**Product**
A palm-sized vibration robot for the desk: a bowler hat with one camera-lens eye, standing on eight wire legs. It shakes itself along a table.

**Who it is for**
Adult collectors who order a single piece for display and play. They expect to repair it for years.

**Volume and maker**
- 10 a year, made to order.
- The maker is a small model and prototype workshop. It has bench tools for sheet and wire, a lathe, a mill, printers, a spray booth and an electronics bench. Outside firms do casting, moulding, laser cutting, plating and catalogue parts.

**What it must do**
- Travel by itself on a level, smooth, hard table. Steering is not needed.
- Run for 1 hour on a set of cells.
- Show a red light in the eye, which looks up by at least 20° toward a seated person.
- Let the owner widen or narrow the beam by hand. The setting must hold while the robot shakes.

**Size and mass**
- At most 140 mm wide, 120 mm long and 90 mm high, legs included.
- At least 25 mm of open height under the body, so that it stands like a spider.
- At most 180 g.

**Handling and service**
- A hand resting on top of the hat, 15 N, must not bend the legs for good.
- Any one leg can be replaced alone, with hand tools.
- Cells are a standard size sold in shops. They are reached only with a tool, and changing them must not pull on any wire.
- It is switched by finger without being opened.
- No electric wire shows outside the body.

**Environment**
Dry rooms at normal temperature.

## Design

**What the brief comes down to**

The robot has to shake hard enough to break its feet's grip, yet nothing may shake loose. I estimate 155 g and allow 1.5 N for its weight. At the 180 g limit the weight is 1.8 N, so the shaker must beat that. The second load is the hand on the hat: 15 N plus the robot's own weight, or 2.1 N on each of eight legs. I also check it on four legs, because hand-bent feet never share evenly.

**Packing the body behind the eye**

A real varifocal camera lens gives the right look and an adjustable front glass. It is 30 mm across and 35 mm long, and I tilt it 27° up. It reaches deep into the hat: the top of its rear end comes to 13 mm ahead of the body's middle.

The cells and the motor share what is left. The battery holder stands on edge, so it takes only 13 mm fore and aft. Laid flat it would take 26 mm, and a 15 mm motor behind it would leave no room for brackets inside the 28 mm wall radius. The motor stands directly behind the holder.

This also balances the lens. Taking the rest as centred, the centre of mass lies (35 g × 34 mm + 22 g × 3 mm − 20 g × 14 mm) / 155 g = 6 mm ahead of the middle. The line between the front feet crosses about 35 mm ahead, so the robot does not tip.

**A weight that lifts the robot off its feet**

A size 130 toy motor turns a brass half-disc directly, with no gears. The half-disc is 3.1 g with its centre 2.4 mm off the shaft. At about 5,500 rpm (576 rad/s) it gives 0.0031 × 0.0024 × 576² = just over 2.4 N. The fuse takes up to 0.2 N of this, and the rest still beats the 1.8 N limit case, but only at 3 V. At 1.2 V a cell the speed falls to (2.4 − 1.3) / 1.7 = 65% and the force to about 1 N, below the weight. At 3.5 mm thick instead of 5 mm the half-disc would give 1.7 N at 3 V and fall short.

An upright shaft would push only sideways and mostly make the body circle. A level shaft across the body unloads the feet on every turn and pushes fore and aft, so the robot can hop along.

Holding the weight up against gravity takes 0.07 mN·m. The motor gives 0.55 rated and 1.5 stalled, so it starts from any position. The overhung weight puts about 3 N on the front bush, so it sits close, 2.2 mm clear of the bracket.

Padding round the motor would swallow the shaking. Instead the motor's boss centres in a 1.5 mm steel angle, and two countersunk M2 screws pull the can against it.

**Legs clamped steel on steel**

Each leg is one 1.5 mm wire of half-hard 304 with an eye at its root. One wire bent into a pair of legs would save screws, but a damaged leg would then take its partner with it.

The worst lever is 43 mm, from the foot of the right second leg to the edge of the plate that it bears on. The wire's section modulus is 0.33 mm³. With 2.1 N the stress is about 270 MPa. With four legs carrying everything it is about 530 MPa, against a yield of roughly 700 MPa.

The M2.5 leg screws are tightened to 0.4 N·m, which pulls about 800 N. Through a 6 mm washer onto a plastic floor that would be 37 MPa, and nylon would creep. So the eyes pass through windows in the floor and clamp to a tapped 2 mm steel plate inside. A 1.9 mm slot keeps each root from swinging.

The same plate carries both brackets on one M3 stud: 5 mm of steel with no plastic in the joint. Two more screws hold the cap under the plate at 0.1 N·m, about 9 MPa on the nylon.

**A hat that lifts right off**

A battery door underneath loses, because the leg plate and its screws lie where the cells would have to pass. So the hat is the lid. It drops over the 60 mm cap and rests on its rim. Two screws from below, deep in the cap, hold it, so the cells need a tool.

The LED sits in the hat and the cells in the cap. A wire between them would be pulled at each change of cells. Two spring pins in the cap press on two pads in the hat instead, 1 mm into a 2 mm stroke. A sloped key at the back turns the hat true from about 4° off.

**Light and current**

Two LR1 cells in series give 3 V. Coin cells are smaller but cannot hold up the 0.3 A that the motor draws. The lens's rear glass cell comes out and a 10 mm red LED goes in. With 220 Ω in series it draws under 5 mA. The resistor comes before the spring pins, so a short across them draws only 14 mA.

The focus ring turns 70° and moves the front glass 6.2 mm. A thumbscrew locks it, with a nylon patch on its thread against the shaking. A drop of removable thread locker would have to be renewed after each change of the beam. That asks more than a hand, and such lockers can crack the ring's polycarbonate. Whether fingers can still turn the patched screw by its 4 mm head, and how many changes the patch outlasts, has to be tested.

A resettable fuse is stuck to the holder's end and soldered to its plus tag, ahead of every wire. The glue is a soft, heat-proof silicone, because the fuse swells and gets hot when it trips. Without it a chafed wire could short the cells and make them hot enough to burn. It holds 0.9 A, above the 0.7 A stall current, and trips at 1.8 A. Its resistance of at most 0.25 Ω takes 0.3 × 0.25 = 0.075 V. The motor's speed hangs on 3 × (1 − 0.3/0.7) = 1.7 V, so it turns up to 4% slower and shakes up to 9%, or 0.2 N, less.

The 3 A slide switch stands well above the 0.7 A stall current. Its lever comes through the cap's floor. All wires are cut to length and keep to the left or the middle, away from the weight on the right.

**Ten a year**

No mould or press tool pays at this number. Hat and cap are sintered in PA12: the powder supports the dome and the rolled brim, and the nylon lets the switch's hooks bend. Both are tumbled and painted.

The leg plate and brackets are laser-cut from DC01 steel, then drilled, and tapped or countersunk, in jigs and zinc-plated. Each bracket has one bend. The legs are bent from wire and tumbled to round their cut ends. The weight is milled from brass bar. Lens, motor, holder, fuse, switch, connector and fasteners are bought. A coating firm puts the nylon patch on the lens's own thumbscrews.

**Assembly and service**

Lens, LED and pads go into the hat. The motor and the holder go onto their brackets, and the fuse onto the holder's end. The plate goes onto two pegs in the cap, and the legs are screwed on from below. Switch, resistor and spring pins follow, then both brackets, with the centre nut tightened from below. After soldering, the cells go in and the hat goes on. The feet are bent level on a flat plate.

**Check against the brief**

- Size: met, 122 of 140 mm wide, 102 of 120 mm long, 79 of 90 mm high.
- Open height: met, 32 mm under the lowest screw heads against 25 mm.
- Mass: met on the estimate of 155 g; to be weighed.
- Travel: to be tested. On fresh cells the shaking force exceeds the weight, but the path depends on how the feet are set. I estimate the legs' own bounce at 50 to 70 Hz, below the motor's 92 Hz. At 50 Hz the springy legs would pass on only 2.4 / ((92/50)² − 1) = 1 N, and the robot would slide rather than hop. If sliding doesn't carry it along for the whole hour, it needs a heavier weight.
- One hour's running: to be tested. 800 mAh at 0.3 A is 2.7 hours on paper, but small alkaline cells give much less at this drain. I expect about an hour. Any less calls for a thriftier motor.
- Red eye looking up: met, 27° against 20°. At 2.4 V the LED gets only 0.4 V / 220 Ω = 1.8 mA; if that looks dim, the resistor must be smaller.
- Adjustable beam that holds: to be tested with the patch, for the change in beam, for turning the thumbscrew by hand and for the lock under shaking. With thread locker it would be missed. A screw too stiff for fingers needs a wider head.
- 15 N on the hat: met, even on four legs. On four legs I expect them to bend for good from about 20 N.
- One leg replaced alone: met, one screw each; the new foot must be set level.
- Standard cells, tool access, no pulled wire: met, with LR1 cells, two hat screws and spring pins.
- Switch by finger: to be tested. The lever stands only 1.5 mm out of the floor, and the screw head behind it stands 2.6 mm out, so it may take a fingernail. If so, the lever must be longer.
- No electric wire outside: met, all eight run inside the 28 mm wall radius.
- Dry rooms: met, with the sheet steel zinc-plated and the legs stainless.

Trade-offs and open points: the switch is the only stop. A fault that draws less than 1.8 A can pass the fuse and still heat the cells. A thermal cut-off on the cells must close that gap. Whether a short trips the fuse on fresh and on part-used cells has to be tested, and so has what its voltage drop really costs in shaking force. Once tripped, it stays above 100 °C while the short lasts, and the holder's ABS softens at about that heat. So it needs a heat-proof spacer, which the model lacks, and whether the holder's end then stands this beside the cells has to be tested too. The motor's plain front bush will wear under the overhung weight. Its life has to be measured, and motors kept as spares, each mounted in its bracket with the weight pressed on, as the weight can't pass the bracket's hole. Lens and LED are glued in, so a dead LED or a broken lens is hard to replace. Owners expect to repair the robot, and for these two that need is missed. A ring in the rear glass cell's empty thread must hold the LED instead of glue; that thread has to be measured first. A clamp screw in the hat's collar must hold the lens.

The model that follows still lacks the thermal cut-off, the spacer, the ring and the clamp screw, and I won't release it until it has all four.

design.py (build123d, millimetres) builds the pieces and their assembly, and ends with product, the parts list, where each made piece names the folder of its shop programs. Its other words: bodies: what moves as one, the first standing still; joins: how the copies of a body hold; joints: a tree, each at 0 in the pose drawn; after: joints that move first; holds_by: the pair that keeps a setting, or hand, or load; flexible: thin and springy; stops: copies that meet at the end of a range; couples: gears, screws, belts and cables; cables: drawn only; order: each copy with the way it comes from, and how far; show: about six seconds of the product at work; comes_out: pulls right out; yearly: how many are made in a year; spec: the ratings, loads, sizes and flows of such a product; drives: what moves each axis. Part 1 of 2:

FILE: design.py
"""Bowler-hat spider robot: a vibration robot with a camera lens for an eye, on eight wire legs.

The eye looks along -x. Heights are measured from the cap's underside, depths in the lens from its front face,
and bearings round the body from the front.
"""
import math

from build123d import *


GROUND_CLEARANCE = 34.5

CAP_D = 60
CAP_H = 16
CAP_WALL = 2
CAP_FLOOR = 2.5
CAP_ROUND = 3
CAP_INNER_ROUND = 1
LEAD_IN = 0.4  # chamfer of rim, pegs and openings
PRINT_PLAY = 0.2  # on each side of what lies in a printed seat
NOTCH_R, NOTCH_Z = 16, 18.8  # clears the back of the lens
KEY_W, KEY_H, KEY_PLAY = 3, 5, 0.3  # clocks the hat on the cap
KEY_LEAD_W, KEY_LEAD_H = 1, 1.5  # slopes on key and notch, which catch a hat that is turned by 4 degrees
PEG_X, PEG_D = -4, 2.4  # two pegs locate the leg plate and flank the brackets' feet
NUT_WELL_D = 9  # takes a socket for the centre nut
POST_AT, POST_BEARING = 24.6, 71  # two screws from below hold the hat, so that only a tool frees the cells
WELL_D, WELL_WALL, WELL_FLOOR = 6.6, 1, 2  # their heads lie deep in the cap
M2_HOLE, M25_HOLE, M3_HOLE = 2.4, 2.9, 3.2
M2_SINK_D = 4.3  # DIN 74 A, for ISO 7046 M2

CROWN_R, CROWN_H, CROWN_Z = 33, 30.5, 13  # half an ellipse that stands on CROWN_Z
CROWN_WALL = 1.5
BAND_R, BAND_Z, BAND_ROUND = 33, 20.2, 0.7
BRIM = {  # (radius, height) round the roll: at front and back, half way round, and at the sides
    "heel": ((32.3, 4), (32.3, 8.3), (32.3, 13.2)),
    "lip": ((34.5, 1.2), (34.5, 5.5), (34.5, 10.9)),
    "belly": ((37.6, 3.7), (38.2, 9.6), (38.6, 14.6)),
    "seam": ((38.8, 7.2), (39.5, 15.1), (40.1, 20.1)),
    "shoulder": ((38.3, 8.1), (38.8, 16.8), (38.9, 23.1)),
    "ridge": ((37.3, 8.6), (37.5, 17.9), (36.9, 25)),
    "slope": ((35.5, 8.2), (35.8, 16.2), (35.2, 22.4)),
    "valley": ((BAND_R, 7.5), (BAND_R, 13), (BAND_R, 17.5)),
}
BRIM_SECTIONS = 36
SEAM_STEP = 0.2  # the line round the brim's widest place
BRIM_ROOT_R, BRIM_LEAD_IN = 29.5, 1.5  # the underside rises toward the cap's seat
HAT_PLAY = 0.35
LEDGE_R, LEDGE_H = 28.8, 1.5  # rests on the cap's rim
POST_D, POST_HOLE_L = 7, 5.5  # for a heat-set insert
COLLAR_WALL, COLLAR_FROM, COLLAR_LIP, COLLAR_Z = 1.8, 20, 1.5, 21  # carries the lens and stops it
LENS_SEAT_PLAY = 0.25  # glue line

# Lens: a varifocal camera lens, bought whole. Its rear glass cell is unscrewed, and the LED takes its place
# Of its inside only the front glass, its cam and the iris are drawn
LENS_X, LENS_Z, LENS_TILT = -50, 31.2, 27
RUN_PLAY = 0.08
EDGE, SMALL_EDGE, MOUTH_EDGE = 0.3, 0.15, 0.5  # chamfers
FRONT_RING_D, FRONT_RING_L = 30, 1.8
TUBE_D, TUBE_BORE, TUBE_END = 27.2, 24.6, 16.6
BARREL_D, BARREL_END = 30, 31
MOUNT_D, MOUNT_L, MOUNT_CHAMFER = 25.4, 4, 0.5  # CS mount, 1 inch x 32; it stays unused, as the barrel is glued into the hat
IRIS_AT, IRIS_T, IRIS_W, IRIS_CORNER = 11.8, 0.4, 7, 2
CHAMBER_AT, CHAMBER_D = 24, 21
SLOTS, SLOT_W, SLOT_END = 3, 3.2, 11
RIM_NOTCHES = ((SLOT_W, 13.3), (2, 14))  # width and reach of the two steps in which each slot ends in the front face
INDEX_W, INDEX_L, INDEX_DEPTH = 0.6, 0.8, 0.3  # nick at the top of the front face
RING_D, RING_END_PLAY = 30.4, 0.1
RING_AT = FRONT_RING_L + RING_END_PLAY
RING_L = TUBE_END - FRONT_RING_L - 2 * RING_END_PLAY
PANEL_AT, PANEL_L, PANEL_DEPTH, PANEL_FROM, PANEL_ANGLE = 5, 8.2, 0.15, 87, 57  # recess for the label on the ring's right side
CAM_LEAD, CAM_W, CAM_D = 32, 3.4, 29  # one helical groove for each pin
PAD_ANGLE, PAD_L, PAD_R, PAD_BLEND = 12, 4, 15.9, 1.6
THUMB_AT, THUMB_ANGLE = 12.2, -16
THUMB_D, THUMB_PITCH, THUMB_SHANK = 2, 0.4, 3.4
THUMB_NECK_D, THUMB_NECK_L, THUMB_CONE = 1.5, 0.9, 0.7
THUMB_HEAD_D, THUMB_HEAD_L, THUMB_EDGE = 4, 2.9, 0.2
THUMB_FLUTES, THUMB_FLUTE_D, THUMB_FLUTE_DEPTH = 16, 1, 0.08  # a straight knurl, drawn as flutes
CELL_AT, CELL_L = 5.6, 5.2
CELL_NOSE_D, CELL_NOSE_L, CELL_STEP_D, CELL_STEP_L = 19.7, 0.8, 18.2, 1
CELL_SEAT, CELL_APERTURE = 3.4, 14.5
PIN_D, PIN_AT, PIN_TIP_R = 3, 8.7, 14.3
GLASS_D, GLASS_RIM, GLASS_BULGE, GLASS_PLAY = 16, 1.7, 1.6, 0.1
LED_D, LED_L, LED_FLANGE_D, LED_FLANGE_L = 10, 13.5, 11, 2
LED_PITCH, LED_LEAD, LEAD_D, LED_PLAY = 2.54, 3, 0.5, 0.3  # the leads are cut short
RESISTOR_D, RESISTOR_L, RESISTOR_LEAD = 2.3, 6.3, 2
RESISTOR_AT = (-14.5, -10.5)  # stuck to the cap's floor against the shaking

# The eye's connector: two spring pins in the cap meet two pads in the hat, so that the hat lifts right off and no wire lies slack
PLUG_AT, PLUG_BEARING = 24.4, 50
PLUG_L, PLUG_W, PLUG_H, PLUG_PITCH = 8, 4, 4, 4
PLUG_TAIL_D, PLUG_TAIL_L = 1, 2.5
PLUNGER_D, PLUNGER_L, PLUNGER_ROUND = 1.2, 1.5, 0.5  # 2.5 when free and 0.5 when solid; each presses with 0.7 N
TARGET_D, TARGET_T = 3, 0.2
SHELF_WALL, SHELF_SLIT = 1.1, 5.4  # the wires pass the slit, so each half goes in ready soldered
PLUG_Z = CAP_H - TARGET_T - PLUNGER_L

# Legs: half-hard drawn wire; the feet are set level by hand on a flat plate
WIRE_D = 1.5
EYE_AT, EYE_R, EYE_ANGLE = 12.5, 2.25, 280
ROOT_AT = 18  # where the wire turns down out of the floor
HIP_AT, HIP_Z = 26, -4
LEG_RADII = (3, 5, 3, 3)  # root, hip, knee, ankle
EYE_WINDOW_W, LEG_SLOT_END = 6.6, 23  # each eye reaches through the floor to the leg plate; a slot keeps its root from swinging
LEGS = {"front": (54, -1), "second": (84, -1), "third": (100, 1), "rear": (130, 1)}  # root's bearing and side of the eye, alike left and right
LEG_SHAPES = {  # knee and ankle (x, y, height above the table), foot (x, y); each leg is bent to a shape of its own
    ("front", "left"): ((-20.5, -45, 39), (-26, -53.5, 27), (-29, -35.5)),
    ("second", "left"): ((-1.5, -47, 37), (-2.5, -60, 31.5), (-8, -56)),
    ("third", "left"): ((15.5, -45.5, 33.5), (16, -54.5, 22.5), (12, -47.5)),
    ("rear", "left"): ((35, -37.5, 37), (45, -38.5, 24), (41, -28)),
    ("front", "right"): ((-33.5, 37, 38), (-42, 45, 28), (-41.5, 30)),
    ("second", "right"): ((-7.5, 48.5, 38.5), (-13.5, 61, 29), (-16.5, 55.5)),
    ("third", "right"): ((7.5, 48, 38.5), (10, 60.5, 28), (7, 55)),
    ("rear", "right"): ((29.5, 41.5, 39), (38, 48, 30), (36, 34)),
}

# Shaker: 130 motor with two tapped holes in its front
MOTOR_D, MOTOR_FLATS, MOTOR_L, MOTOR_END_CAP = 20.1, 15.1, 25, 5
MOTOR_SHAFT_D, MOTOR_SHAFT_L, MOTOR_BOSS_D, MOTOR_BOSS_H = 2, 9, 6.1, 1.6
MOTOR_TAB_AT, MOTOR_TAB_L = 6.6, 3
MOTOR_SCREW_PITCH, MOTOR_HOLE_L = 12, 2.5
MOTOR_Y, MOTOR_Z = 8, 19.5
WEIGHT_R, WEIGHT_HUB_R, WEIGHT_T, WEIGHT_BLEND = 6.5, 2.3, 5, 1.6
WEIGHT_GAP, WEIGHT_PRESS = 3.7, 0.03  # from the can's front; the weight passes the bracket by 2.2

# Leg plate and brackets: legs and centre screw are drawn up steel on steel, with no plastic to creep
PLATE_R, PLATE_T, PLATE_FRONT = 15.5, 2, -12.5
CAP_SCREW_AT = 9.5  # ahead of and behind the middle; these two hold the cap under the plate
BRACKET_T, SHEET_R, SHEET_CORNER = 1.5, 1, 1.5
STRAP_W, FOOT_X = 10, -6.5
UPRIGHT_X, UPRIGHT_TOP = 4.3, 31.5  # front face and end of the battery bracket
MOTOR_GAP, BOSS_PLAY = 0.6, 0.1
FACE_W, FACE_H, NECK_W = 12, 19, 8  # the motor bracket's upright; its neck passes a leg screw
PLATE_TOP = CAP_FLOOR + PLATE_T
FOOT_Z = PLATE_TOP + BRACKET_T  # the battery bracket stands on the motor bracket's foot
PEG_Y = (STRAP_W + PEG_D) / 2 + PRINT_PLAY
MOTOR_X = UPRIGHT_X + BRACKET_T + MOTOR_GAP + MOTOR_FLATS / 2
NECK_X1 = MOTOR_X + FACE_W / 2
NECK_X0 = NECK_X1 - NECK_W

# Holder for two LR1 (N) cells
LR1_D, LR1_L, LR1_PIP_D, LR1_PIP_L = 12, 30.2, 4, 0.8  # IEC LR1
HOLDER_L, HOLDER_W, HOLDER_H = 36, 26, 13
HOLDER_FLOOR, HOLDER_END, HOLDER_SIDE, HOLDER_PITCH = 1.4, 1.2, 0.7, 12.4
HOLDER_Z = 21.5
HOLDER_CLIP, HOLDER_CLIP_Z = 0.6, 10.3
CONTACT_T, CONTACT_W, CONTACT_TAG, SPRING_WIRE, SPRING_PRELOAD = 0.4, 8, 2.5, 0.5, 0.2  # the springs are 6 long when free, and drawn nearly as the cells squeeze them
TAG_W, HOOKUP_D = 2, 1
CELL_AXIS = HOLDER_FLOOR + LR1_D / 2

# Resettable fuse, stuck to the holder's end below the minus wire; one lead is bent up to the plus tag
FUSE_W, FUSE_T, FUSE_L, FUSE_Z = 7.4, 3, 12.2, 12.3
FUSE_PITCH, FUSE_LEAD, FUSE_BEND = 5.1, 1.2, 0.6  # the leads are cut short
FUSE_RISE = HOLDER_Z - (HOLDER_PITCH + CONTACT_T) / 2 - FUSE_Z  # to the tag's underside

# Slide switch, 3 A; it clips into a pocket on the cap's floor
SWITCH_AT, SWITCH_PLAY = -17.4, 1
SWITCH_L, SWITCH_W, SWITCH_H, SWITCH_BASE_STEP, SWITCH_BASE_H = 12.7, 6.9, 8, 0.2, 0.8
SWITCH_LEVER_X, SWITCH_LEVER_Y, SWITCH_LEVER_L, SWITCH_TRAVEL = 4, 3, 4, 4
SWITCH_GUIDE, SWITCH_GUIDE_PLAY = 1, 0.1
SWITCH_PIN_W, SWITCH_PIN_T, SWITCH_PIN_L, SWITCH_PITCH = 1.2, 0.4, 3.2, 4.7
POCKET_WALL, POCKET_H = 1, 3.5
HOOK_ROOT_W, HOOK_W, HOOK_T, HOOK_SLIT = 11, 3.4, 0.9, 0.6  # the hooks narrow toward their barbs, so that they bend evenly
BARB, BARB_ROOM, BARB_LAND, BARB_LEAD = 0.8, 0.3, 0.4, 1.4  # each barb closes over the switch's base with room to spare

# Screws: diameter, pitch, length, head diameter, head height; washer: outside, thickness; nut: diameter, across flats, height, collar
PAN_SCREW, PAN_WASHER = (2.5, 0.45, 6, 5, 2.1), (6, 0.5)  # legs 0.4 N m; cap and hat 0.1 N m, which is 9 MPa on the nylon
SUNK_SCREW = (2, 0.4, 3, 3.8, 1.15)
STUD_D, STUD_L, CENTRE_NUT = 3, 10, (3, 5.5, 2.4, 1.6)  # the stud stands two pitches out of its lock nut
INSERT_D, INSERT_L = 3.5, 4

UP = (Align.CENTER, Align.CENTER, Align.MIN)
DOWN = (Align.CENTER, Align.CENTER, Align.MAX)
LENS_PLANE = Plane((LENS_X, 0, LENS_Z), x_dir=Vector(0, 0, 1).rotate(Axis.Y, LENS_TILT), z_dir=Vector(-1, 0, 0).rotate(Axis.Y, LENS_TILT))
SIDES = {"left": 1, "right": -1}
PLUG = Rot(0, 0, 180 + PLUG_BEARING) * Pos(PLUG_AT, 0, 0)
FLIP = Rot(180, 0, 0)


def polar(radius, angle, z=0):
    return Vector(radius, 0, z).rotate(Axis.Z, angle)


def section(points):
    """Half section of a round piece, through (radius, z) corners."""
    with BuildSketch(Plane.XZ) as sketch:
        with BuildLine():
            Polyline(*points, close=True)
        make_face()
    return sketch.sketch


def rims(builder, *places):
    """The circular edges at (diameter, z) places."""
    return [edge for edge in builder.edges().filter_by(GeomType.CIRCLE) for d, z in places if abs(edge.radius - d / 2) < 0.001 and abs(edge.arc_center.Z - z) < 0.001]


def bent_line(corners, radii):
    """Straights and bends in turn through the corners, as edges."""
    edges, start = [], corners[0]
    for before, corner, after, radius in zip(corners, corners[1:], corners[2:], radii):
        into, out = (corner - before).normalized(), (after - corner).normalized()
        setback = radius * math.tan(math.radians(into.get_angle(out)) / 2)
        edges += [Edge.make_line(start, corner - into * setback), Edge.make_tangent_arc(corner - into * setback, into, corner + out * setback)]
        start = corner + out * setback
    return [*edges, Edge.make_line(start, corners[-1])]


def brim_section(bearing):
    """Band and brim at a bearing; they are alike left and right, and front and back."""
    c = math.cos(math.radians(2 * bearing))
    at = {name: tuple(half + (front - side) / 2 * c + ((front + side) / 2 - half) * c * c for front, half, side in zip(*row)) for name, row in BRIM.items()}
    at["step"] = (at["seam"][0] - SEAM_STEP, at["seam"][1])
    with BuildSketch(Plane.XZ.rotated((0, 0, bearing))) as sketch:
        with BuildLine():
            add(Edge.make_spline([Vector(at[name]) for name in ("heel", "lip", "belly", "seam")], parameters=[0, 1, 2.3, 3.6]))
            Line(at["seam"], at["step"])
            add(Edge.make_spline([Vector(at[name]) for name in ("step", "shoulder", "ridge", "slope", "valley")], parameters=[0, 1, 2, 3.3, 5]))
            Line(at["valley"], (BAND_R, BAND_Z - BAND_ROUND))
            RadiusArc((BAND_R, BAND_Z - BAND_ROUND), (BAND_R - BAND_ROUND, BAND_Z), -BAND_ROUND)
            Polyline((BAND_R - BAND_ROUND, BAND_Z), (BRIM_ROOT_R, BAND_Z), (BRIM_ROOT_R, at["heel"][1] + BRIM_LEAD_IN), at["heel"])
        make_face()
    return sketch.sketch.face()


def dome(radius, height):
    """Half section of the crown, from the ledge's top upward."""
    with BuildSketch(Plane.XZ) as sketch:
        with Locations((0, CROWN_Z)):
            Ellipse(radius, height)
        with Locations((0, CAP_H + LEDGE_H)):
            Rectangle(CAP_D, CAP_D, align=Align.MIN, mode=Mode.INTERSECT)
    return sketch.sketch


def post_places():
    return [polar(POST_AT, 180 + way * POST_BEARING) for way in SIDES.values()]


def shelf(wall_r):
    """Carries one half of the connector and reaches along +x to the wall; z = 0 is its open face."""
    length, width = PLUG_L + 2 * PRINT_PLAY, PLUG_W + 2 * PRINT_PLAY
    with BuildPart() as part:
        with Locations((-width / 2 - SHELF_WALL, 0, 0)):
            Box(wall_r - PLUG_AT + width / 2 + SHELF_WALL, length + 2 * SHELF_WALL, PLUG_H + SHELF_WALL, align=(Align.MIN, Align.CENTER, Align.MAX))
        fillet(part.edges().filter_by(Axis.Z).group_by(Axis.X)[0], SHELF_WALL)
        Box(width, length, PLUG_H, align=DOWN, mode=Mode.SUBTRACT)
        chamfer(part.faces().sort_by(Axis.Z)[-1].inner_wires()[0].edges(), EDGE)
        with Locations((PLUG_TAIL_D, 0, 0)):
            Box(2 * PLUG_W, SHELF_SLIT, 2 * PLUG_H, align=(Align.MAX, Align.CENTER, Align.MAX), mode=Mode.SUBTRACT)
    return part.part


def make_hat():
    seat_r, ledge_z = CAP_D / 2 + HAT_PLAY, CAP_H + LEDGE_H
    outlines = [brim_section(360 * k / BRIM_SECTIONS).outer_wire() for k in range(BRIM_SECTIONS)]
    with BuildPart() as inside:  # collar, posts and shelf, which end within the crown's wall
        with Locations(LENS_PLANE.offset(-COLLAR_FROM)):
            Cylinder(BARREL_D / 2 + COLLAR_WALL, BARREL_END + COLLAR_LIP - COLLAR_FROM, align=DOWN)
        split(bisect_by=Plane.XY.offset(COLLAR_Z))
        with Locations(*[at + (0, 0, CAP_H) for at in post_places()]):
            Cylinder(POST_D / 2, CROWN_H, align=UP)
        with Locations(PLUG * Pos(0, 0, CAP_H) * FLIP):
            add(shelf(CROWN_R))
        revolve(dome(CROWN_R - CROWN_WALL / 2, CROWN_H - CROWN_WALL / 2) + section([(0, 0), (seat_r, 0), (seat_r, ledge_z), (0, ledge_z)]), Axis.Z, mode=Mode.INTERSECT)
    with BuildPart() as hat:
        revolve(dome(CROWN_R, CROWN_H), Axis.Z)
        add(Solid.make_loft(outlines + outlines[:1]))
        revolve(section([(LEDGE_R, CAP_H), (seat_r + CROWN_WALL, CAP_H), (seat_r + CROWN_WALL, ledge_z + LEDGE_H), (LEDGE_R, ledge_z + LEDGE_H)]), Axis.Z)
        revolve(dome(CROWN_R - CROWN_WALL, CROWN_H - CROWN_WALL), Axis.Z, mode=Mode.SUBTRACT)
        Cylinder(seat_r, CAP_H, align=UP, mode=Mode.SUBTRACT)
        with BuildSketch(Plane.YZ.offset(CAP_D / 2 - CAP_WALL)):  # key
            side = [(KEY_W / 2 - KEY_LEAD_W, CAP_H - KEY_H), (KEY_W / 2, CAP_H - KEY_H + KEY_LEAD_H), (KEY_W / 2, CAP_H + LEDGE_H / 2)]
            Polygon(*side, *[(-y, z) for y, z in side[::-1]], align=None)
        extrude(amount=CAP_WALL + CROWN_WALL)
        add(inside.part)
        with Locations(*[Pos(at.X, at.Y, CAP_H) * FLIP for at in post_places()]):
            CounterSinkHole(INSERT_D / 2, INSERT_D / 2 + EDGE, POST_HOLE_L, counter_sink_angle=90)
        with Locations(LENS_PLANE):  # seat of the lens
            Cylinder(BARREL_D / 2 + LENS_SEAT_PLAY, BARREL_END, align=DOWN, mode=Mode.SUBTRACT)
            Cylinder(BARREL_D / 2 - COLLAR_LIP, BARREL_END + MOUNT_L, align=DOWN, mode=Mode.SUBTRACT)
    return hat.part


def leg_place(name, side):
    return Rot(0, 0, 180 + SIDES[side] * LEGS[name][0])


def eye_centre(name, side):
    return Vector(EYE_AT, SIDES[side] * LEGS[name][1] * EYE_R)


def leg_screw_places():
    return [(leg_place(name, side) * Pos(eye_centre(name, side))).position for side in SIDES for name in LEGS]


def cap_screw_places():
    return [(way * CAP_SCREW_AT, 0) for way in (-1, 1)]


def peg_places():
    return [(PEG_X, way * PEG_Y) for way in (-1, 1)]


def switch_pocket():
    """End walls that take the lever's push, and a hook along each side; z = 0 is the floor."""
    side, length = SWITCH_W / 2 + PRINT_PLAY, SWITCH_L + 2 * PRINT_PLAY
    tip, catch = SWITCH_W / 2 - BARB, SWITCH_H + BARB_ROOM
    top = catch + BARB_LAND + BARB_LEAD
    with BuildPart() as hooks:
        with BuildSketch(Plane.XZ):
            Polygon((side, 0), (side + HOOK_T, 0), (side + HOOK_T, top), (side, top), (tip, top - BARB_LEAD), (tip, catch), (side, catch), align=None)
            mirror(about=Plane.YZ)
        extrude(amount=HOOK_ROOT_W / 2, both=True)
        with BuildSketch(Plane.YZ):
            flank = [(HOOK_ROOT_W / 2, 0), (HOOK_W / 2, catch), (HOOK_W / 2, top)]
            Polygon(*flank, *[(-y, z) for y, z in flank[::-1]], align=None)
        extrude(amount=SWITCH_W, both=True, mode=Mode.INTERSECT)
    with BuildPart() as pocket:
        Box(2 * (side + POCKET_WALL), length + 2 * POCKET_WALL, POCKET_H, align=UP)
        Box(2 * side, length, POCKET_H, align=UP, mode=Mode.SUBTRACT)
        chamfer(pocket.faces().sort_by(Axis.Z)[-1].inner_wires()[0].edges(), LEAD_IN)
        Box(2 * SWITCH_W, HOOK_ROOT_W + 2 * HOOK_SLIT, POCKET_H, align=UP, mode=Mode.SUBTRACT)
        add(hooks.part)
    return pocket.part


def make_cap():
    outer, inner = CAP_D / 2, CAP_D / 2 - CAP_WALL
    with BuildPart() as cap:
        Cylinder(outer, CAP_H, align=UP)
        fillet(cap.edges().sort_by(Axis.Z)[0], CAP_ROUND)
        with Locations((0, 0, CAP_FLOOR)):
            Cylinder(inner, CAP_H, align=UP, mode=Mode.SUBTRACT)
        fillet(cap.edges().filter_by(GeomType.CIRCLE).filter_by_position(Axis.Z, CAP_FLOOR, CAP_FLOOR), CAP_INNER_ROUND)
        chamfer(cap.edges().group_by(Axis.Z)[-1], LEAD_IN)
        with BuildSketch(Plane.YZ):  # notch for the lens
            with Locations((0, NOTCH_Z)):
                Circle(NOTCH_R)
        extrude(amount=-outer, mode=Mode.SUBTRACT)
        with BuildSketch(Plane.YZ):  # notch for the hat's key
            half = KEY_W / 2 + KEY_PLAY
            side = [(half, CAP_H - KEY_H - KEY_PLAY), (half, CAP_H - KEY_LEAD_H), (half + KEY_LEAD_W, CAP_H)]
            Polygon(*side, *[(-y, z) for y, z in side[::-1]], align=None)
        extrude(amount=outer, mode=Mode.SUBTRACT)
        with BuildSketch():  # seats of the legs, and the ways for nut and lever
            for side in SIDES:
                eyes = [(leg_place(name, side) * Pos(eye_centre(name, side))).position for name in LEGS]
                SlotArc(Edge.make_three_point_arc(eyes[0], eyes[1], eyes[-1]), EYE_WINDOW_W)
            with Locations(*[leg_place(name, side) * Pos((EYE_AT + LEG_SLOT_END) / 2, 0) for side in SIDES for name in LEGS]):
                SlotOverall(LEG_SLOT_END - EYE_AT, WIRE_D + 2 * PRINT_PLAY)
            Circle(NUT_WELL_D / 2)
            with Locations((SWITCH_AT, 0)):
                RectangleRounded(SWITCH_LEVER_Y + SWITCH_PLAY, SWITCH_LEVER_X + SWITCH_TRAVEL + SWITCH_PLAY, SWITCH_PLAY / 2)
        extrude(amount=CAP_FLOOR, mode=Mode.SUBTRACT)
        chamfer([edge for wire in cap.faces().sort_by(Axis.Z)[0].inner_wires() for edge in wire.edges()], LEAD_IN)
        with Locations(*cap_screw_places()):
            Hole(M25_HOLE / 2)
        with Locations(*[(*at, CAP_FLOOR) for at in peg_places()]):
            Cylinder(PEG_D / 2, FOOT_Z + BRACKET_T + LEAD_IN - CAP_FLOOR, align=UP)
        chamfer(rims(cap, (PEG_D, FOOT_Z + BRACKET_T + LEAD_IN)), LEAD_IN)
        with Locations((SWITCH_AT, 0, CAP_FLOOR)):
            add(switch_pocket())
        with Locations(PLUG * Pos(0, 0, PLUG_Z)):
            add(shelf(inner + CAP_WALL / 2))
        with Locations(*[at + (0, 0, CAP_FLOOR) for at in post_places()]):
            Cylinder(WELL_D / 2 + WELL_WALL, CAP_H - CAP_FLOOR, align=UP)
        with Locations(*[Pos(at) * FLIP for at in post_places()]):
            CounterBoreHole(M25_HOLE / 2, WELL_D / 2, CAP_H - WELL_FLOOR)
    return cap.part


def leg_corners(name, side):
    """The wire's centre line from the eye to the foot, as corners; its root runs along +x. All feet stand on the table."""
    knee, ankle, foot = ((leg_place(name, side).inverse() * Pos(Vector(at) - (0, 0, GROUND_CLEARANCE))).position for at in LEG_SHAPES[name, side])
    lean = math.radians((foot - ankle).get_angle(Vector(0, 0, -1)))
    level = CAP_FLOOR - WIRE_D / 2
    return [Vector(EYE_AT, 0, level), Vector(ROOT_AT, 0, level), Vector(HIP_AT, 0, HIP_Z), knee, ankle, foot + Vector(0, 0, WIRE_D / 2 * math.sin(lean))]


def leg_path(name, side):
    """The eye, then straights and bends in turn, as edges in the order of the wire."""
    corners, turn = leg_corners(name, side), SIDES[side] * LEGS[name][1]
    centre = eye_centre(name, side) + Vector(0, 0, corners[0].Z)
    eye = Edge.make_three_point_arc(*(centre + polar(EYE_R, -turn * (90 + back)) for back in (EYE_ANGLE, EYE_ANGLE / 2, 0)))
    return [eye, *bent_line(corners, LEG_RADII)]


def bent_leg(name, side):
    edges = leg_path(name, side)
    with BuildPart() as leg:
        with BuildSketch(Plane(edges[0] @ 0, z_dir=edges[0] % 0)):
            Circle(WIRE_D / 2)
        sweep(path=Wire(edges))
    return leg.part


def make_left_front_leg():
    return bent_leg("front", "left")


def make_left_second_leg():
    return bent_leg("second", "left")


def make_left_third_leg():
    return bent_leg("third", "left")


def make_left_rear_leg():
    return bent_leg("rear", "left")


def make_right_front_leg():
    return bent_leg("front", "right")


def make_right_second_leg():
    return bent_leg("second", "right")


def make_right_third_leg():
    return bent_leg("third", "right")


def make_right_rear_leg():
    return bent_leg("rear", "right")


def make_weight():
    """Half a disc on a hub; the mass lies toward +x."""
    with BuildPart() as weight:
        with BuildSketch() as outline:
            Circle(WEIGHT_R)
            Rectangle(WEIGHT_R, 2 * WEIGHT_R, align=(Align.MIN, Align.CENTER), mode=Mode.INTERSECT)
            Circle(WEIGHT_HUB_R)
            fillet([v for v in outline.vertices() if abs(abs(v.Y) - WEIGHT_HUB_R) < 0.01], WEIGHT_BLEND)
            Circle(MOTOR_SHAFT_D / 2, mode=Mode.SUBTRACT)
        extrude(amount=WEIGHT_T)
    return weight.part


def make_leg_plate():
    """The eight eyes are screwed to its underside; its flat clears the switch."""
    with BuildPart() as plate:
        with BuildSketch(Plane.XY.offset(CAP_FLOOR)):
            Circle(PLATE_R)
            with Locations((PLATE_FRONT, 0)):
                Rectangle(PLATE_R, 2 * PLATE_R, align=(Align.MAX, Align.CENTER), mode=Mode.SUBTRACT)
            Circle(M3_HOLE / 2, mode=Mode.SUBTRACT)
            with Locations(*peg_places()):
                Circle(PEG_D / 2 + PRINT_PLAY, mode=Mode.SUBTRACT)
            with Locations(*leg_screw_places(), *cap_screw_places()):  # tapped M2.5
                Circle(PAN_SCREW[0] / 2, mode=Mode.SUBTRACT)
        extrude(amount=PLATE_T)
    return plate.part


def motor_foot():
    """Corners (x, y) of the motor bracket's foot, from one end of the bend round to the other."""
    bend, half = MOTOR_Y - SHEET_R, STRAP_W / 2
    return [(NECK_X0, bend), (NECK_X0, half), (FOOT_X, half), (FOOT_X, -half), (NECK_X1, -half), (NECK_X1, bend)]


def motor_upright():
    """Corners (x, z) of its upright, likewise."""
    bend, low, high = FOOT_Z + SHEET_R, MOTOR_Z - FACE_H / 2, MOTOR_Z + FACE_H / 2
    return [(NECK_X1, bend), (NECK_X1, high), (NECK_X1 - FACE_W, high), (NECK_X1 - FACE_W, low), (NECK_X0, low), (NECK_X0, bend)]


def motor_screw_places():
    return [(MOTOR_X, MOTOR_Y + BRACKET_T, MOTOR_Z + way * MOTOR_SCREW_PITCH / 2) for way in (-1, 1)]


def holder_screw_places():
    return [(UPRIGHT_X, 0, HOLDER_Z + way * HOLDER_PITCH / 2) for way in (-1, 1)]


def make_motor_bracket():
    """An angle on the centre screw. The motor's boss centres in its upright, and two screws draw the can's front against it."""
    with BuildPart() as bracket:
        with BuildSketch(Plane.XY.offset(PLATE_TOP)) as foot:
            Polygon(*motor_foot(), align=None)
            fillet(foot.vertices().sort_by(Axis.Y)[:-2], SHEET_CORNER)
            with Locations((0, 0), (CAP_SCREW_AT, 0)):  # centre screw, and the tip of the rear cap screw
                Circle(M3_HOLE / 2, mode=Mode.SUBTRACT)
        extrude(amount=BRACKET_T)
        revolve(bracket.faces().sort_by(Axis.Y)[-1], Axis((0, MOTOR_Y - SHEET_R, FOOT_Z + SHEET_R), (1, 0, 0)), 90)
        with BuildSketch(Plane.XZ.offset(-MOTOR_Y)) as upright:
            Polygon(*motor_upright(), align=None)
            fillet(upright.vertices().sort_by(Axis.Y)[2:], SHEET_CORNER)
            with Locations((MOTOR_X, MOTOR_Z)):
                Circle((MOTOR_BOSS_D + BOSS_PLAY) / 2, mode=Mode.SUBTRACT)
        extrude(amount=-BRACKET_T)
        with Locations(*[Plane(at, z_dir=(0, 1, 0)) for at in motor_screw_places()]):
            CounterSinkHole(M2_HOLE / 2, M2_SINK_D / 2, BRACKET_T, counter_sink_angle=90)
    return bracket.part


def make_battery_bracket():
    """An angle that carries the centre screw in its foot."""
    half = BRACKET_T / 2
    middle = bent_line([Vector(FOOT_X, 0, FOOT_Z + half), Vector(UPRIGHT_X + half, 0, FOOT_Z + half), Vector(UPRIGHT_X + half, 0, UPRIGHT_TOP)], (SHEET_R + half,))
    with BuildPart() as bracket:
        with BuildSketch(Plane(middle[0] @ 0, x_dir=(0, 1, 0), z_dir=middle[0] % 0)):
            Rectangle(STRAP_W, BRACKET_T)
        sweep(path=Wire(middle))
        fillet(bracket.edges().filter_by(Axis.Z).group_by(Axis.X)[0] + bracket.edges().filter_by(Axis.X).group_by(Axis.Z)[-1], SHEET_CORNER)
        with Locations(*[Plane(at, z_dir=(-1, 0, 0)) for at in holder_screw_places()]):  # tapped M2
            Hole(SUNK_SCREW[0] / 2)
        Hole(STUD_D / 2)
    return bracket.part


# Bought pieces

def make_lens_barrel():
    """Front ring, tube, rear barrel and mount; z = 0 is the front face."""
    back = BARREL_END + MOUNT_L
    with BuildPart() as barrel:
        for d, start, end in ((FRONT_RING_D, 0, FRONT_RING_L), (TUBE_D - RUN_PLAY, FRONT_RING_L, TUBE_END), (BARREL_D, TUBE_END, BARREL_END), (MOUNT_D, BARREL_END, back)):
            with Locations((0, 0, -start)):
                Cylinder(d / 2, end - start, align=DOWN)
        chamfer(rims(barrel, (FRONT_RING_D, 0), (BARREL_D, -TUBE_END), (BARREL_D, -BARREL_END)), EDGE)
        chamfer(rims(barrel, (FRONT_RING_D, -FRONT_RING_L)), SMALL_EDGE)
        chamfer(rims(barrel, (MOUNT_D, -back)), MOUNT_CHAMFER)
        for d, start, end in ((TUBE_BORE, 0, IRIS_AT), (LED_D + LED_PLAY, IRIS_AT + IRIS_T, CHAMBER_AT), (CHAMBER_D, CHAMBER_AT, back)):
            with Locations((0, 0, -start)):
                Cylinder(d / 2, end - start, align=DOWN, mode=Mode.SUBTRACT)
        chamfer(rims(barrel, (TUBE_BORE, 0)), MOUTH_EDGE)
        with BuildSketch(Plane.XY.offset(-IRIS_AT)):
            RectangleRounded(IRIS_W, IRIS_W, IRIS_CORNER, rotation=45)
        extrude(amount=-IRIS_T, mode=Mode.SUBTRACT)
        with Locations((0, 0, -FRONT_RING_L)):
            with PolarLocations(TUBE_D / 2, SLOTS, start_angle=180):
                Box(2 * SLOT_W, SLOT_W, SLOT_END - FRONT_RING_L, align=DOWN, mode=Mode.SUBTRACT)
        with PolarLocations(0, SLOTS, start_angle=180):
            for width, reach in RIM_NOTCHES:
                Box(reach, width, FRONT_RING_L, align=(Align.MIN, Align.CENTER, Align.MAX), mode=Mode.SUBTRACT)
        with Locations((FRONT_RING_D / 2, 0, 0)):
            Box(2 * INDEX_L, INDEX_W, 2 * INDEX_DEPTH, mode=Mode.SUBTRACT)
    return barrel.part


def cam_crossing():
    """How far behind the focus ring's front face the lower pin's groove, carried on, would pass under the thumbscrew."""
    return PIN_AT - RING_AT + (180 - THUMB_ANGLE) / 360 * CAM_LEAD


def make_focus_ring():
    """z = 0 is its front face; the thumbscrew's pad is on +x."""
    with BuildPart() as groove:
        path = Helix(CAM_LEAD, CAM_LEAD, TUBE_D / 2, center=(0, 0, -cam_crossing()), mode=Mode.PRIVATE)
        with BuildSketch(Plane.XZ):
            with Locations((CAM_D / 2, -cam_crossing())):
                Rectangle(CAM_D - TUBE_D, CAM_W, align=(Align.MAX, Align.CENTER))
        sweep(path=path, is_frenet=True)
    with BuildPart() as ring:
        with BuildSketch(Plane.XY.offset(RING_AT - THUMB_AT)):  # pad
            blends = [polar(RING_D / 2 + PAD_BLEND, way * PAD_ANGLE) for way in (-1, 1)]
            Polygon((0, 0), 2 * blends[0], 2 * blends[1], align=None)
            Circle(PAD_R, mode=Mode.INTERSECT)
            with Locations(*blends):
                Circle(PAD_BLEND, mode=Mode.SUBTRACT)
        extrude(amount=PAD_L / 2, both=True)
        Cylinder(RING_D / 2, RING_L, align=DOWN)
        chamfer(rims(ring, (RING_D, 0), (RING_D, -RING_L)), EDGE)
        with BuildSketch(Plane.XZ.rotated((0, 0, PANEL_FROM - THUMB_ANGLE))):  # label's recess
            with Locations((RING_D / 2, RING_AT - PANEL_AT)):
                Rectangle(2 * PANEL_DEPTH, PANEL_L, align=(Align.CENTER, Align.MAX))
        revolve(axis=Axis.Z, revolution_arc=PANEL_ANGLE, mode=Mode.SUBTRACT)
        Hole(TUBE_D / 2)
        for k in range(SLOTS):
            with Locations(Rot(0, 0, 360 * k / SLOTS)):
                add(groove.part, mode=Mode.SUBTRACT)
        with Locations(Plane((PAD_R, 0, RING_AT - THUMB_AT), z_dir=(1, 0, 0))):
            Cylinder(THUMB_D / 2, THUMB_SHANK, align=DOWN, mode=Mode.SUBTRACT)
    return ring.part


def make_thumbscrew():
    """z = 0 is the tip."""
    head = THUMB_SHANK + THUMB_CONE
    with BuildPart() as screw:
        revolve(section([(0, 0), (THUMB_D / 2 - THUMB_EDGE, 0), (THUMB_D / 2, THUMB_EDGE), (THUMB_D / 2, THUMB_SHANK - THUMB_NECK_L), (THUMB_NECK_D / 2, THUMB_SHANK - THUMB_NECK_L),
                         (THUMB_NECK_D / 2, THUMB_SHANK), (THUMB_D / 2, THUMB_SHANK), (THUMB_HEAD_D / 2, head), (THUMB_HEAD_D / 2, head + THUMB_HEAD_L), (0, head + THUMB_HEAD_L)]), Axis.Z)
        chamfer(rims(screw, (THUMB_HEAD_D, head + THUMB_HEAD_L)), THUMB_EDGE)
        with PolarLocations((THUMB_HEAD_D + THUMB_FLUTE_D) / 2 - THUMB_FLUTE_DEPTH, THUMB_FLUTES):
            Cylinder(THUMB_FLUTE_D / 2, head + THUMB_HEAD_L, align=UP, mode=Mode.SUBTRACT)
    return screw.part


def make_lens_cell():
    """Carries the front glass; z = 0 is the face of its nose."""
    with BuildPart() as cell:
        Cylinder(CELL_NOSE_D / 2, CELL_NOSE_L, align=DOWN)
        with Locations((0, 0, -CELL_NOSE_L)):
            Cylinder((TUBE_BORE - RUN_PLAY) / 2, CELL_L - CELL_NOSE_L, align=DOWN)
        chamfer(rims(cell, (TUBE_BORE - RUN_PLAY, -CELL_NOSE_L), (TUBE_BORE - RUN_PLAY, -CELL_L)), EDGE)
        for d, end in ((CELL_STEP_D, CELL_STEP_L), (GLASS_D + GLASS_PLAY, CELL_SEAT), (CELL_APERTURE, CELL_L)):
            Cylinder(d / 2, end, align=DOWN, mode=Mode.SUBTRACT)
        with PolarLocations(0, SLOTS, start_angle=180):
            with Locations(Plane((PIN_TIP_R, 0, CELL_AT - PIN_AT), z_dir=(1, 0, 0))):
                Cylinder(PIN_D / 2, PIN_D, align=DOWN)
    return cell.part


def make_motor():
    """The can's front is z = 0, its flats face y."""
    with BuildPart() as motor:
        with BuildSketch():
            Circle(MOTOR_D / 2)
            Rectangle(MOTOR_D + 1, MOTOR_FLATS, mode=Mode.INTERSECT)
        extrude(amount=MOTOR_END_CAP - MOTOR_L)
        fillet(motor.faces().sort_by(Axis.Z)[-1].edges(), 0.9)
        with BuildSketch(Plane.XY.offset(MOTOR_END_CAP - MOTOR_L)):  # plastic end cap
            Circle(MOTOR_D / 2 - 0.5)
            Rectangle(MOTOR_D, MOTOR_FLATS - 1, mode=Mode.INTERSECT)
        extrude(amount=-MOTOR_END_CAP)
        Cylinder(MOTOR_BOSS_D / 2, MOTOR_BOSS_H, align=UP)  # front bush
        with Locations((0, 0, -MOTOR_L)):
            Cylinder(MOTOR_BOSS_D / 2, MOTOR_TAB_L / 2, align=DOWN)  # rear bush
            with GridLocations(2 * MOTOR_TAB_AT, 0, 2, 1):
                Box(0.4, 2, MOTOR_TAB_L, align=DOWN)  # terminals
        with GridLocations(MOTOR_SCREW_PITCH, 0, 2, 1):
            Cylinder(SUNK_SCREW[0] / 2, MOTOR_HOLE_L, align=DOWN, mode=Mode.SUBTRACT)
        Cylinder(MOTOR_SHAFT_D / 2 + 0.02, 2 * MOTOR_BOSS_H + 2, mode=Mode.SUBTRACT)
    return motor.part


def make_motor_shaft():
    with BuildPart() as shaft:
        with Locations((0, 0, MOTOR_SHAFT_L)):
            Cylinder(MOTOR_SHAFT_D / 2, MOTOR_SHAFT_L + MOTOR_BOSS_H + 0.9, align=DOWN)
        chamfer(shaft.edges().group_by(Axis.Z)[-1], 0.2)
        with Locations((0, 0, WEIGHT_GAP)):  # the knurl is drawn smooth, at its crests
            Cylinder((MOTOR_SHAFT_D + WEIGHT_PRESS) / 2, WEIGHT_T, align=UP)
    return shaft.part


def make_holder():
    """The underside is z = 0, the cells lie along x."""
    with BuildPart() as tray:
        Box(HOLDER_L, HOLDER_W, HOLDER_H, align=UP)
        fillet(tray.edges().filter_by(Axis.Z), 1)
        with Locations((0, 0, HOLDER_FLOOR)):
            Box(HOLDER_L - 2 * HOLDER_END, HOLDER_W - 2 * HOLDER_SIDE, HOLDER_H, align=UP, mode=Mode.SUBTRACT)
            Box(HOLDER_L - 2 * HOLDER_END, 1.2, 2.5, align=UP)  # rib between the cells
        with Locations((0, 0, HOLDER_CLIP_Z)):  # lips that the cells clip under
            with GridLocations(0, HOLDER_W - 2 * HOLDER_SIDE, 1, 2):
                Cylinder(HOLDER_CLIP, HOLDER_L - 2 * HOLDER_END, rotation=(0, 90, 0))
        with Locations((0, 0, HOLDER_H)):  # room for fingers
            Box(HOLDER_L / 2, HOLDER_W, HOLDER_H / 2, align=DOWN, mode=Mode.SUBTRACT)
        with Locations(*[(y, HOLDER_Z - z, HOLDER_FLOOR) for _, y, z in holder_screw_places()]):
            CounterSinkHole(M2_HOLE / 2, M2_SINK_D / 2, HOLDER_FLOOR, counter_sink_angle=90)
        with Locations(*[(-HOLDER_L / 2, way * HOLDER_PITCH / 2, CELL_AXIS) for way in (-1, 1)]):  # ways for the solder tags
            Box(2 * HOLDER_END, CONTACT_T, TAG_W, mode=Mode.SUBTRACT)
    return tray.part


def make_holder_contacts():
    """A plate and a spring for each cell; a bridge at +x puts them in series, two tags at -x take the wires."""
    face = HOLDER_L / 2 - HOLDER_END - CONTACT_T
    free = 2 * face - LR1_L - SPRING_WIRE / 2 + SPRING_PRELOAD
    coil = Helix(pitch=free / 3, height=free, radius=3, cone_angle=-20)
    with BuildPart() as spring:
        with BuildSketch(Plane(coil @ 0, z_dir=coil % 0)):
            Circle(SPRING_WIRE / 2)
        sweep(path=coil, is_frenet=True)
    with BuildPart() as contacts:
        with Locations((face + CONTACT_T / 2, 0, CELL_AXIS)):
            Box(CONTACT_T, HOLDER_PITCH + CONTACT_W, CONTACT_W - 1.5)
        for way in (-1, 1):
            with Locations((-face - CONTACT_T / 2, way * HOLDER_PITCH / 2, CELL_AXIS)):
                Box(CONTACT_T, CONTACT_W, CONTACT_W - 1.5)
                Box(CONTACT_T / 2 + HOLDER_END + CONTACT_TAG, CONTACT_T, TAG_W, align=(Align.MAX, Align.CENTER, Align.CENTER))
            with Locations(Location((way * face, way * HOLDER_PITCH / 2, CELL_AXIS), (0, -90 * way, 0))):
                add(spring.part)
    return contacts.part


def make_cell():
    """The plus pip's top is z = 0."""
    with BuildPart() as cell:
        with Locations((0, 0, -LR1_PIP_L)):
            Cylinder(LR1_D / 2, LR1_L - LR1_PIP_L, align=DOWN)
        fillet(cell.edges().filter_by(GeomType.CIRCLE), 0.5)
        Cylinder(LR1_PIP_D / 2, LR1_PIP_L, align=DOWN)
    return cell.part


def make_switch():
    """The pins leave z = 0; the lever points to +z and slides along x."""
    with BuildPart() as switch:
        Box(SWITCH_L - 2 * SWITCH_BASE_STEP, SWITCH_W - 2 * SWITCH_BASE_STEP, SWITCH_BASE_H, align=UP)
        with Locations((0, 0, SWITCH_H)):
            Box(SWITCH_L, SWITCH_W, SWITCH_H - SWITCH_BASE_H, align=DOWN)  # steel frame
            Box(SWITCH_LEVER_X + SWITCH_TRAVEL + 2 * SWITCH_GUIDE_PLAY, SWITCH_LEVER_Y + 2 * SWITCH_GUIDE_PLAY, SWITCH_GUIDE, align=DOWN, mode=Mode.SUBTRACT)
        with GridLocations(SWITCH_PITCH, 0, 3, 1):
            Box(SWITCH_PIN_W, SWITCH_PIN_T, SWITCH_PIN_L, align=DOWN)
    return switch.part


def make_switch_lever():
    """At the -x end of its travel."""
    with BuildPart() as lever:
        with Locations((-SWITCH_TRAVEL / 2, 0, SWITCH_H + SWITCH_LEVER_L)):
            Box(SWITCH_LEVER_X, SWITCH_LEVER_Y, SWITCH_LEVER_L + SWITCH_GUIDE - SWITCH_GUIDE_PLAY / 2, align=DOWN)
    return lever.part


def make_connector_housing():
    """Alike in both halves; its face is z = 0."""
    with BuildPart() as housing:
        Box(PLUG_W, PLUG_L, PLUG_H, align=DOWN)
        with GridLocations(0, PLUG_PITCH, 1, 2):
            Hole(PLUG_TAIL_D / 2)
    return housing.part


def make_contact(d, height, tip_r):
    """A spring pin or a pad; it stands on z = 0, with its solder tail below."""
    with BuildPart() as contact:
        Cylinder(d / 2, height, align=UP)
        fillet(contact.edges().sort_by(Axis.Z)[-1], tip_r)
        Cylinder(PLUG_TAIL_D / 2, PLUG_H + PLUG_TAIL_L, align=DOWN)
    return contact.part


def make_glass():
    with BuildPart() as glass:
        with BuildSketch(Plane.XZ):
            with BuildLine():
                TangentArc((0, GLASS_RIM + GLASS_BULGE), (GLASS_D / 2, GLASS_RIM), tangent=(1, 0))
                Polyline((GLASS_D / 2, GLASS_RIM), (GLASS_D / 2, 0), (0, 0), (0, GLASS_RIM + GLASS_BULGE))
            make_face()
        revolve(axis=Axis.Z)
    return glass.part


def make_led():
    """The flange's back is z = 0; the anode is on -y."""
    with BuildPart() as led:
        Cylinder(LED_D / 2, LED_L - LED_D / 2, align=UP)
        with Locations((0, 0, LED_L - LED_D / 2)):
            Sphere(LED_D / 2, arc_size1=0, align=UP)
        Cylinder(LED_FLANGE_D / 2, LED_FLANGE_L, align=UP)
        with GridLocations(0, LED_PITCH, 1, 2):
            Box(LEAD_D, LEAD_D, LED_LEAD, align=DOWN)
    return led.part


def make_resistor():
    """One lead's end is z = 0."""
    with BuildPart() as resistor:
        with Locations((0, 0, RESISTOR_LEAD)):
            Cylinder(RESISTOR_D / 2, RESISTOR_L, align=UP)
        fillet(resistor.edges().filter_by(GeomType.CIRCLE), 0.6)
        Cylinder(LEAD_D / 2, RESISTOR_L + 2 * RESISTOR_LEAD, align=UP)
    return resistor.part


def make_fuse():
    """The leads leave z = 0; the one on -x is bent up to the holder's plus tag."""
    corners = [(-FUSE_PITCH / 2, 0), (-FUSE_PITCH / 2, -FUSE_LEAD), (-FUSE_PITCH, -FUSE_LEAD), (-FUSE_PITCH, FUSE_RISE)]
    lead = bent_line([Vector(x, 0, z) for x, z in corners], (FUSE_BEND, FUSE_BEND))
    with BuildPart() as fuse:
        Box(FUSE_W, FUSE_T, FUSE_L, align=UP)
        fillet(fuse.edges().filter_by(Axis.Y), 0.8)
        with Locations((FUSE_PITCH / 2, 0, 0)):
            Cylinder(LEAD_D / 2, FUSE_LEAD, align=DOWN)
        with BuildSketch(Plane(lead[0] @ 0, z_dir=lead[0] % 0)):
            Circle(LEAD_D / 2)
        sweep(path=Wire(lead))
    return fuse.part


def make_pan_screw():
    """With its captive washer, which bears on z = 0."""
    (d, _, length, head_d, head_h), (washer_d, washer_t) = PAN_SCREW, PAN_WASHER
    with BuildPart() as screw:
        Cylinder(head_d / 2, washer_t + head_h, align=UP)
        fillet(screw.edges().sort_by(Axis.Z)[-1], 0.55 * head_h)
        Cylinder(washer_d / 2, washer_t, align=UP)
        Cylinder(d / 2, length - washer_t, align=DOWN)
        with BuildSketch(Plane.XY.offset(washer_t + head_h)):
            Rectangle(d, d / 5)
            Rectangle(d / 5, d)
        extrude(amount=-0.6 * head_h, mode=Mode.SUBTRACT)
    return screw.part


def make_sunk_screw():
    """The head's top is z = 0."""
    d, _, length, head_d, head_h = SUNK_SCREW
    with BuildPart() as screw:
        revolve(section([(0, 0), (head_d / 2, 0), (head_d / 2, (head_d - d) / 2 - head_h), (d / 2, -head_h), (d / 2, -length), (0, -length)]), Axis.Z)
        with BuildSketch():
            Rectangle(d, d / 5)
            Rectangle(d / 5, d)
        extrude(amount=-0.6 * head_h, mode=Mode.SUBTRACT)
    return screw.part


def make_stud():
    """Its flush head, at z = 0, is drawn at the shank's size"""
    with BuildPart() as stud:
        Cylinder(STUD_D / 2, STUD_L, align=UP)
        chamfer(stud.edges().sort_by(Axis.Z)[-1], EDGE)
    return stud.part


def make_insert():
    with BuildPart() as insert:
        Cylinder(INSERT_D / 2, INSERT_L, align=DOWN)
        Hole(PAN_SCREW[0] / 2)
    return insert.part


def make_nut(d, flats, height, collar):
    """Its flats face x; a collar holds the nylon insert."""
    with BuildPart() as nut:
        with BuildSketch():
            RegularPolygon(flats / 2, 6, major_radius=False, rotation=30)
        extrude(amount=height)
        Cylinder(flats / 2 - 0.2, height + collar, align=UP)
        Hole(d / 2)
    return nut.part

BODY = Pos(0, 0, GROUND_CLEARANCE)
LENS = BODY * LENS_PLANE.location
RING = LENS * Rot(0, 0, THUMB_ANGLE)
THUMB = RING * Plane(((TUBE_D - RUN_PLAY) / 2, 0, -THUMB_AT), z_dir=(1, 0, 0)).location
LED = LENS * Pos(0, 0, -CHAMBER_AT - LED_FLANGE_L)
MOTOR = BODY * Plane((MOTOR_X, MOTOR_Y, MOTOR_Z), x_dir=(0, 0, -1), z_dir=(0, 1, 0)).location
HOLDER = BODY * Plane((UPRIGHT_X, 0, HOLDER_Z), x_dir=(0, 1, 0), z_dir=(-1, 0, 0)).location
FUSE = BODY * Pos(UPRIGHT_X - CELL_AXIS + FUSE_PITCH, -(HOLDER_L + FUSE_T) / 2, FUSE_Z)
SWITCH = BODY * Plane((SWITCH_AT, 0, CAP_FLOOR + SWITCH_H), x_dir=(0, 1, 0), z_dir=(0, 0, -1)).location
RESISTOR = BODY * Location((*RESISTOR_AT, CAP_FLOOR + RESISTOR_D / 2), (0, -90, 0))
PINS = BODY * PLUG * Pos(0, 0, PLUG_Z)
PADS = BODY * PLUG * Pos(0, 0, CAP_H) * FLIP

if __name__ == "__main__":
    cell, pan_screw, sunk_screw, insert = make_cell(), make_pan_screw(), make_sunk_screw(), make_insert()
    spring_pin, pad = make_contact(PLUNGER_D, PLUNGER_L, PLUNGER_ROUND), make_contact(TARGET_D, TARGET_T, TARGET_T / 2)
    contact_face = HOLDER_L / 2 - HOLDER_END - CONTACT_T
    assembly = Compound(children=[
        BODY * make_cap(),  # Cap-1
        BODY * make_hat(),  # Hat-1
        BODY * leg_place("front", "left") * make_left_front_leg(),  # Left front leg-1
        BODY * leg_place("second", "left") * make_left_second_leg(),  # Left second leg-1
        BODY * leg_place("third", "left") * make_left_third_leg(),  # Left third leg-1
        BODY * leg_place("rear", "left") * make_left_rear_leg(),  # Left rear leg-1
        BODY * leg_place("front", "right") * make_right_front_leg(),  # Right front leg-1
        BODY * leg_place("second", "right") * make_right_second_leg(),  # Right second leg-1
        BODY * leg_place("third", "right") * make_right_third_leg(),  # Right third leg-1
        BODY * leg_place("rear", "right") * make_right_rear_leg(),  # Right rear leg-1
        *[BODY * Pos(at.X, at.Y, CAP_FLOOR - WIRE_D) * FLIP * pan_screw for at in leg_screw_places()],  # Leg screw
        BODY * make_leg_plate(),  # Leg plate-1
        *[BODY * Pos(*at) * FLIP * pan_screw for at in cap_screw_places()],  # Cap screw
        *[BODY * Pos(at.X, at.Y, CAP_H - WELL_FLOOR) * FLIP * pan_screw for at in post_places()],  # Hat screw
        *[BODY * Pos(at.X, at.Y, CAP_H) * FLIP * insert for at in post_places()],  # Hat insert
        LENS * make_lens_barrel(),  # Lens barrel-1
        RING * Pos(0, 0, -RING_AT) * make_focus_ring(),  # Focus ring-1
        THUMB * make_thumbscrew(),  # Thumbscrew-1
        LENS * Pos(0, 0, -CELL_AT) * make_lens_cell(),  # Lens cell-1
        LENS * Pos(0, 0, -CELL_AT - CELL_SEAT) * make_glass(),  # Front glass-1
        LED * make_led(),  # LED-1
        RESISTOR * make_resistor(),  # Resistor-1
        PINS * make_connector_housing(),  # Pin housing-1
        *[PINS * Pos(0, way * PLUG_PITCH / 2, 0) * spring_pin for way in (-1, 1)],  # Spring pin
        PADS * make_connector_housing(),  # Pad housing-1
        *[PADS * Pos(0, way * PLUG_PITCH / 2, 0) * pad for way in (1, -1)],  # Contact pad
        BODY * make_motor_bracket(),  # Motor bracket-1
        BODY * make_battery_bracket(),  # Battery bracket-1
        BODY * Pos(0, 0, FOOT_Z + BRACKET_T) * FLIP * make_stud(),  # Centre screw-1
        BODY * Pos(0, 0, CAP_FLOOR) * FLIP * make_nut(*CENTRE_NUT),  # Centre nut-1
        MOTOR * make_motor(),  # Motor-1
        MOTOR * make_motor_shaft(),  # Motor shaft-1
        MOTOR * Pos(0, 0, WEIGHT_GAP) * make_weight(),  # Weight-1
        *[BODY * Location(at, (-90, 0, 0)) * sunk_screw for at in motor_screw_places()],  # Motor screw
        HOLDER * make_holder(),  # Battery holder-1
        HOLDER * make_holder_contacts(),  # Holder contacts-1
        FUSE * make_fuse(),  # Fuse-1
        *[HOLDER * Pos(y, HOLDER_Z - z, HOLDER_FLOOR) * sunk_screw for _, y, z in holder_screw_places()],  # Holder screw
        *[HOLDER * Location((-way * contact_face, way * HOLDER_PITCH / 2, CELL_AXIS), (0, -90 * way, 0)) * cell for way in (-1, 1)],  # Cell
        SWITCH * make_switch(),  # Switch-1
        SWITCH * make_switch_lever(),  # Switch lever-1
    ])


def spot(place, x=0, y=0, z=0):
    return list((place * Pos(x, y, z)).position)


def copies(name, count):
    return [f"{name}-{k + 1}" for k in range(count)]


def wire(colour, *points):
    """A 26 AWG wire through points that are given above the cap's underside; it runs smoothly from one to the next."""
    points = [Vector(p) for p in points]
    ways = [(b - a).normalized() for a, b in zip(points, points[1:])]
    ways = [ways[0], *[(a + b).normalized() for a, b in zip(ways, ways[1:])], ways[-1]]
    return {"d": HOOKUP_D, "finish": f"{colour} plastic", "through": [["body", spot(BODY, *p), list(way)] for p, way in zip(points, ways)]}


def terminal(place, x=0, y=0, z=0):
    return (BODY.inverse() * place * Pos(x, y, z)).position


def thread(male, d, pitch, start, end):
    return {"male": male, "d": d, "pitch": pitch, "from": start, "to": end}


EYE_AXIS = list(LENS_PLANE.z_dir)
BACKWARD = list(-LENS_PLANE.z_dir)
THUMB_AXIS = list(Plane(THUMB).z_dir)
LEG_NAMES = [(f"{side.title()} {name} leg", name, side) for side in SIDES for name in LEGS]
FOCUS_RANGE = [-(PIN_AT - PIN_D / 2 - FRONT_RING_L) * 360 / CAM_LEAD, (SLOT_END - PIN_AT - PIN_D / 2) * 360 / CAM_LEAD]
MINUS = terminal(HOLDER, -HOLDER_L / 2 - CONTACT_TAG, -HOLDER_PITCH / 2, CELL_AXIS)
FUSE_OUT = terminal(FUSE, FUSE_PITCH / 2, z=-FUSE_LEAD)
MOTOR_PLUS, MOTOR_MINUS = (terminal(MOTOR, way * MOTOR_TAB_AT, 0, -MOTOR_L - MOTOR_TAB_L) for way in (1, -1))
SWITCH_IN, SWITCH_OUT = (terminal(SWITCH, x, 0, HOOKUP_D / 2 - SWITCH_PIN_L) for x in (0, -SWITCH_PITCH))
RESISTOR_IN, RESISTOR_OUT = (terminal(RESISTOR, z=z) for z in (0, RESISTOR_L + 2 * RESISTOR_LEAD))
PIN_PLUS, PIN_MINUS = (terminal(PINS, 0, way * PLUG_PITCH / 2, -PLUG_H - PLUG_TAIL_L) for way in (-1, 1))
PAD_PLUS, PAD_MINUS = (terminal(PADS, 0, way * PLUG_PITCH / 2, -PLUG_H - PLUG_TAIL_L) for way in (1, -1))
ANODE, CATHODE = (terminal(LED, 0, way * LED_PITCH / 2, -LED_LEAD) for way in (-1, 1))
LENS_PARTS = ["Lens barrel-1", "Focus ring-1", "Thumbscrew-1", "Lens cell-1", "Front glass-1"]
LENS_NAME = "varifocal CCTV camera lens 3.8-9.5 mm f/1.3, CS mount, 30 x 35, with lock screw"
MOTOR_NAME = "small brushed DC motor 130, 3 V, 8300 rpm idle, 0.3 A running, knurled 2 mm shaft, two M2 holes in the front"
HOLDER_NAME = "battery holder 2 x N (LR1), 36 x 26 x 13, solder tags, 3 V"
SWITCH_NAME = "slide switch SPDT, 12.7 x 6.9, 4 mm travel, lever 4"  # rated 3 A
PINS_NAME = "spring-loaded pogo connector, 2 gold-plated pins, 4 mm pitch, 2 mm stroke, solder tails, 2 A"
PADS_NAME = "target for a pogo connector, 2 gold-plated pads, 4 mm pitch, solder tails, 2 A"
BLACK_LENS_PART = {"bought": LENS_NAME, "material": "glass-filled PC", "finish": "black plastic"}
BOUGHT_PAN_SCREW = {"bought": "pan head screw with captive washer, ISO 10644 M2.5 x 6, locking patch", "material": "steel", "finish": "blackened steel",
                    "threads": [thread(True, *PAN_SCREW[:2], [0, 0, 0], [0, 0, PAN_WASHER[1] - PAN_SCREW[2]])]}
BOUGHT_SUNK_SCREW = {"bought": "countersunk screw, ISO 7046 M2 x 3, locking patch", "material": "steel", "finish": "zinc steel",
                     "threads": [thread(True, *SUNK_SCREW[:2], [0, 0, -SUNK_SCREW[4]], [0, 0, -SUNK_SCREW[2]])]}

product = {
    "name": "Bowler-hat spider robot",
    "yearly": 10,
    "pieces": {
        "Hat": {"folder": "hat", "material": "PA12", "finish": "#1c1e1c paint"},
        "Cap": {"folder": "cap", "material": "PA12", "finish": "#1c1e1c paint"},
        **{label: {"folder": f"{side}_{name}_leg", "material": "stainless steel 304", "finish": "stainless steel", "flexible": True} for label, name, side in LEG_NAMES},
        "Weight": {"folder": "weight", "material": "brass C360", "finish": "brass"},
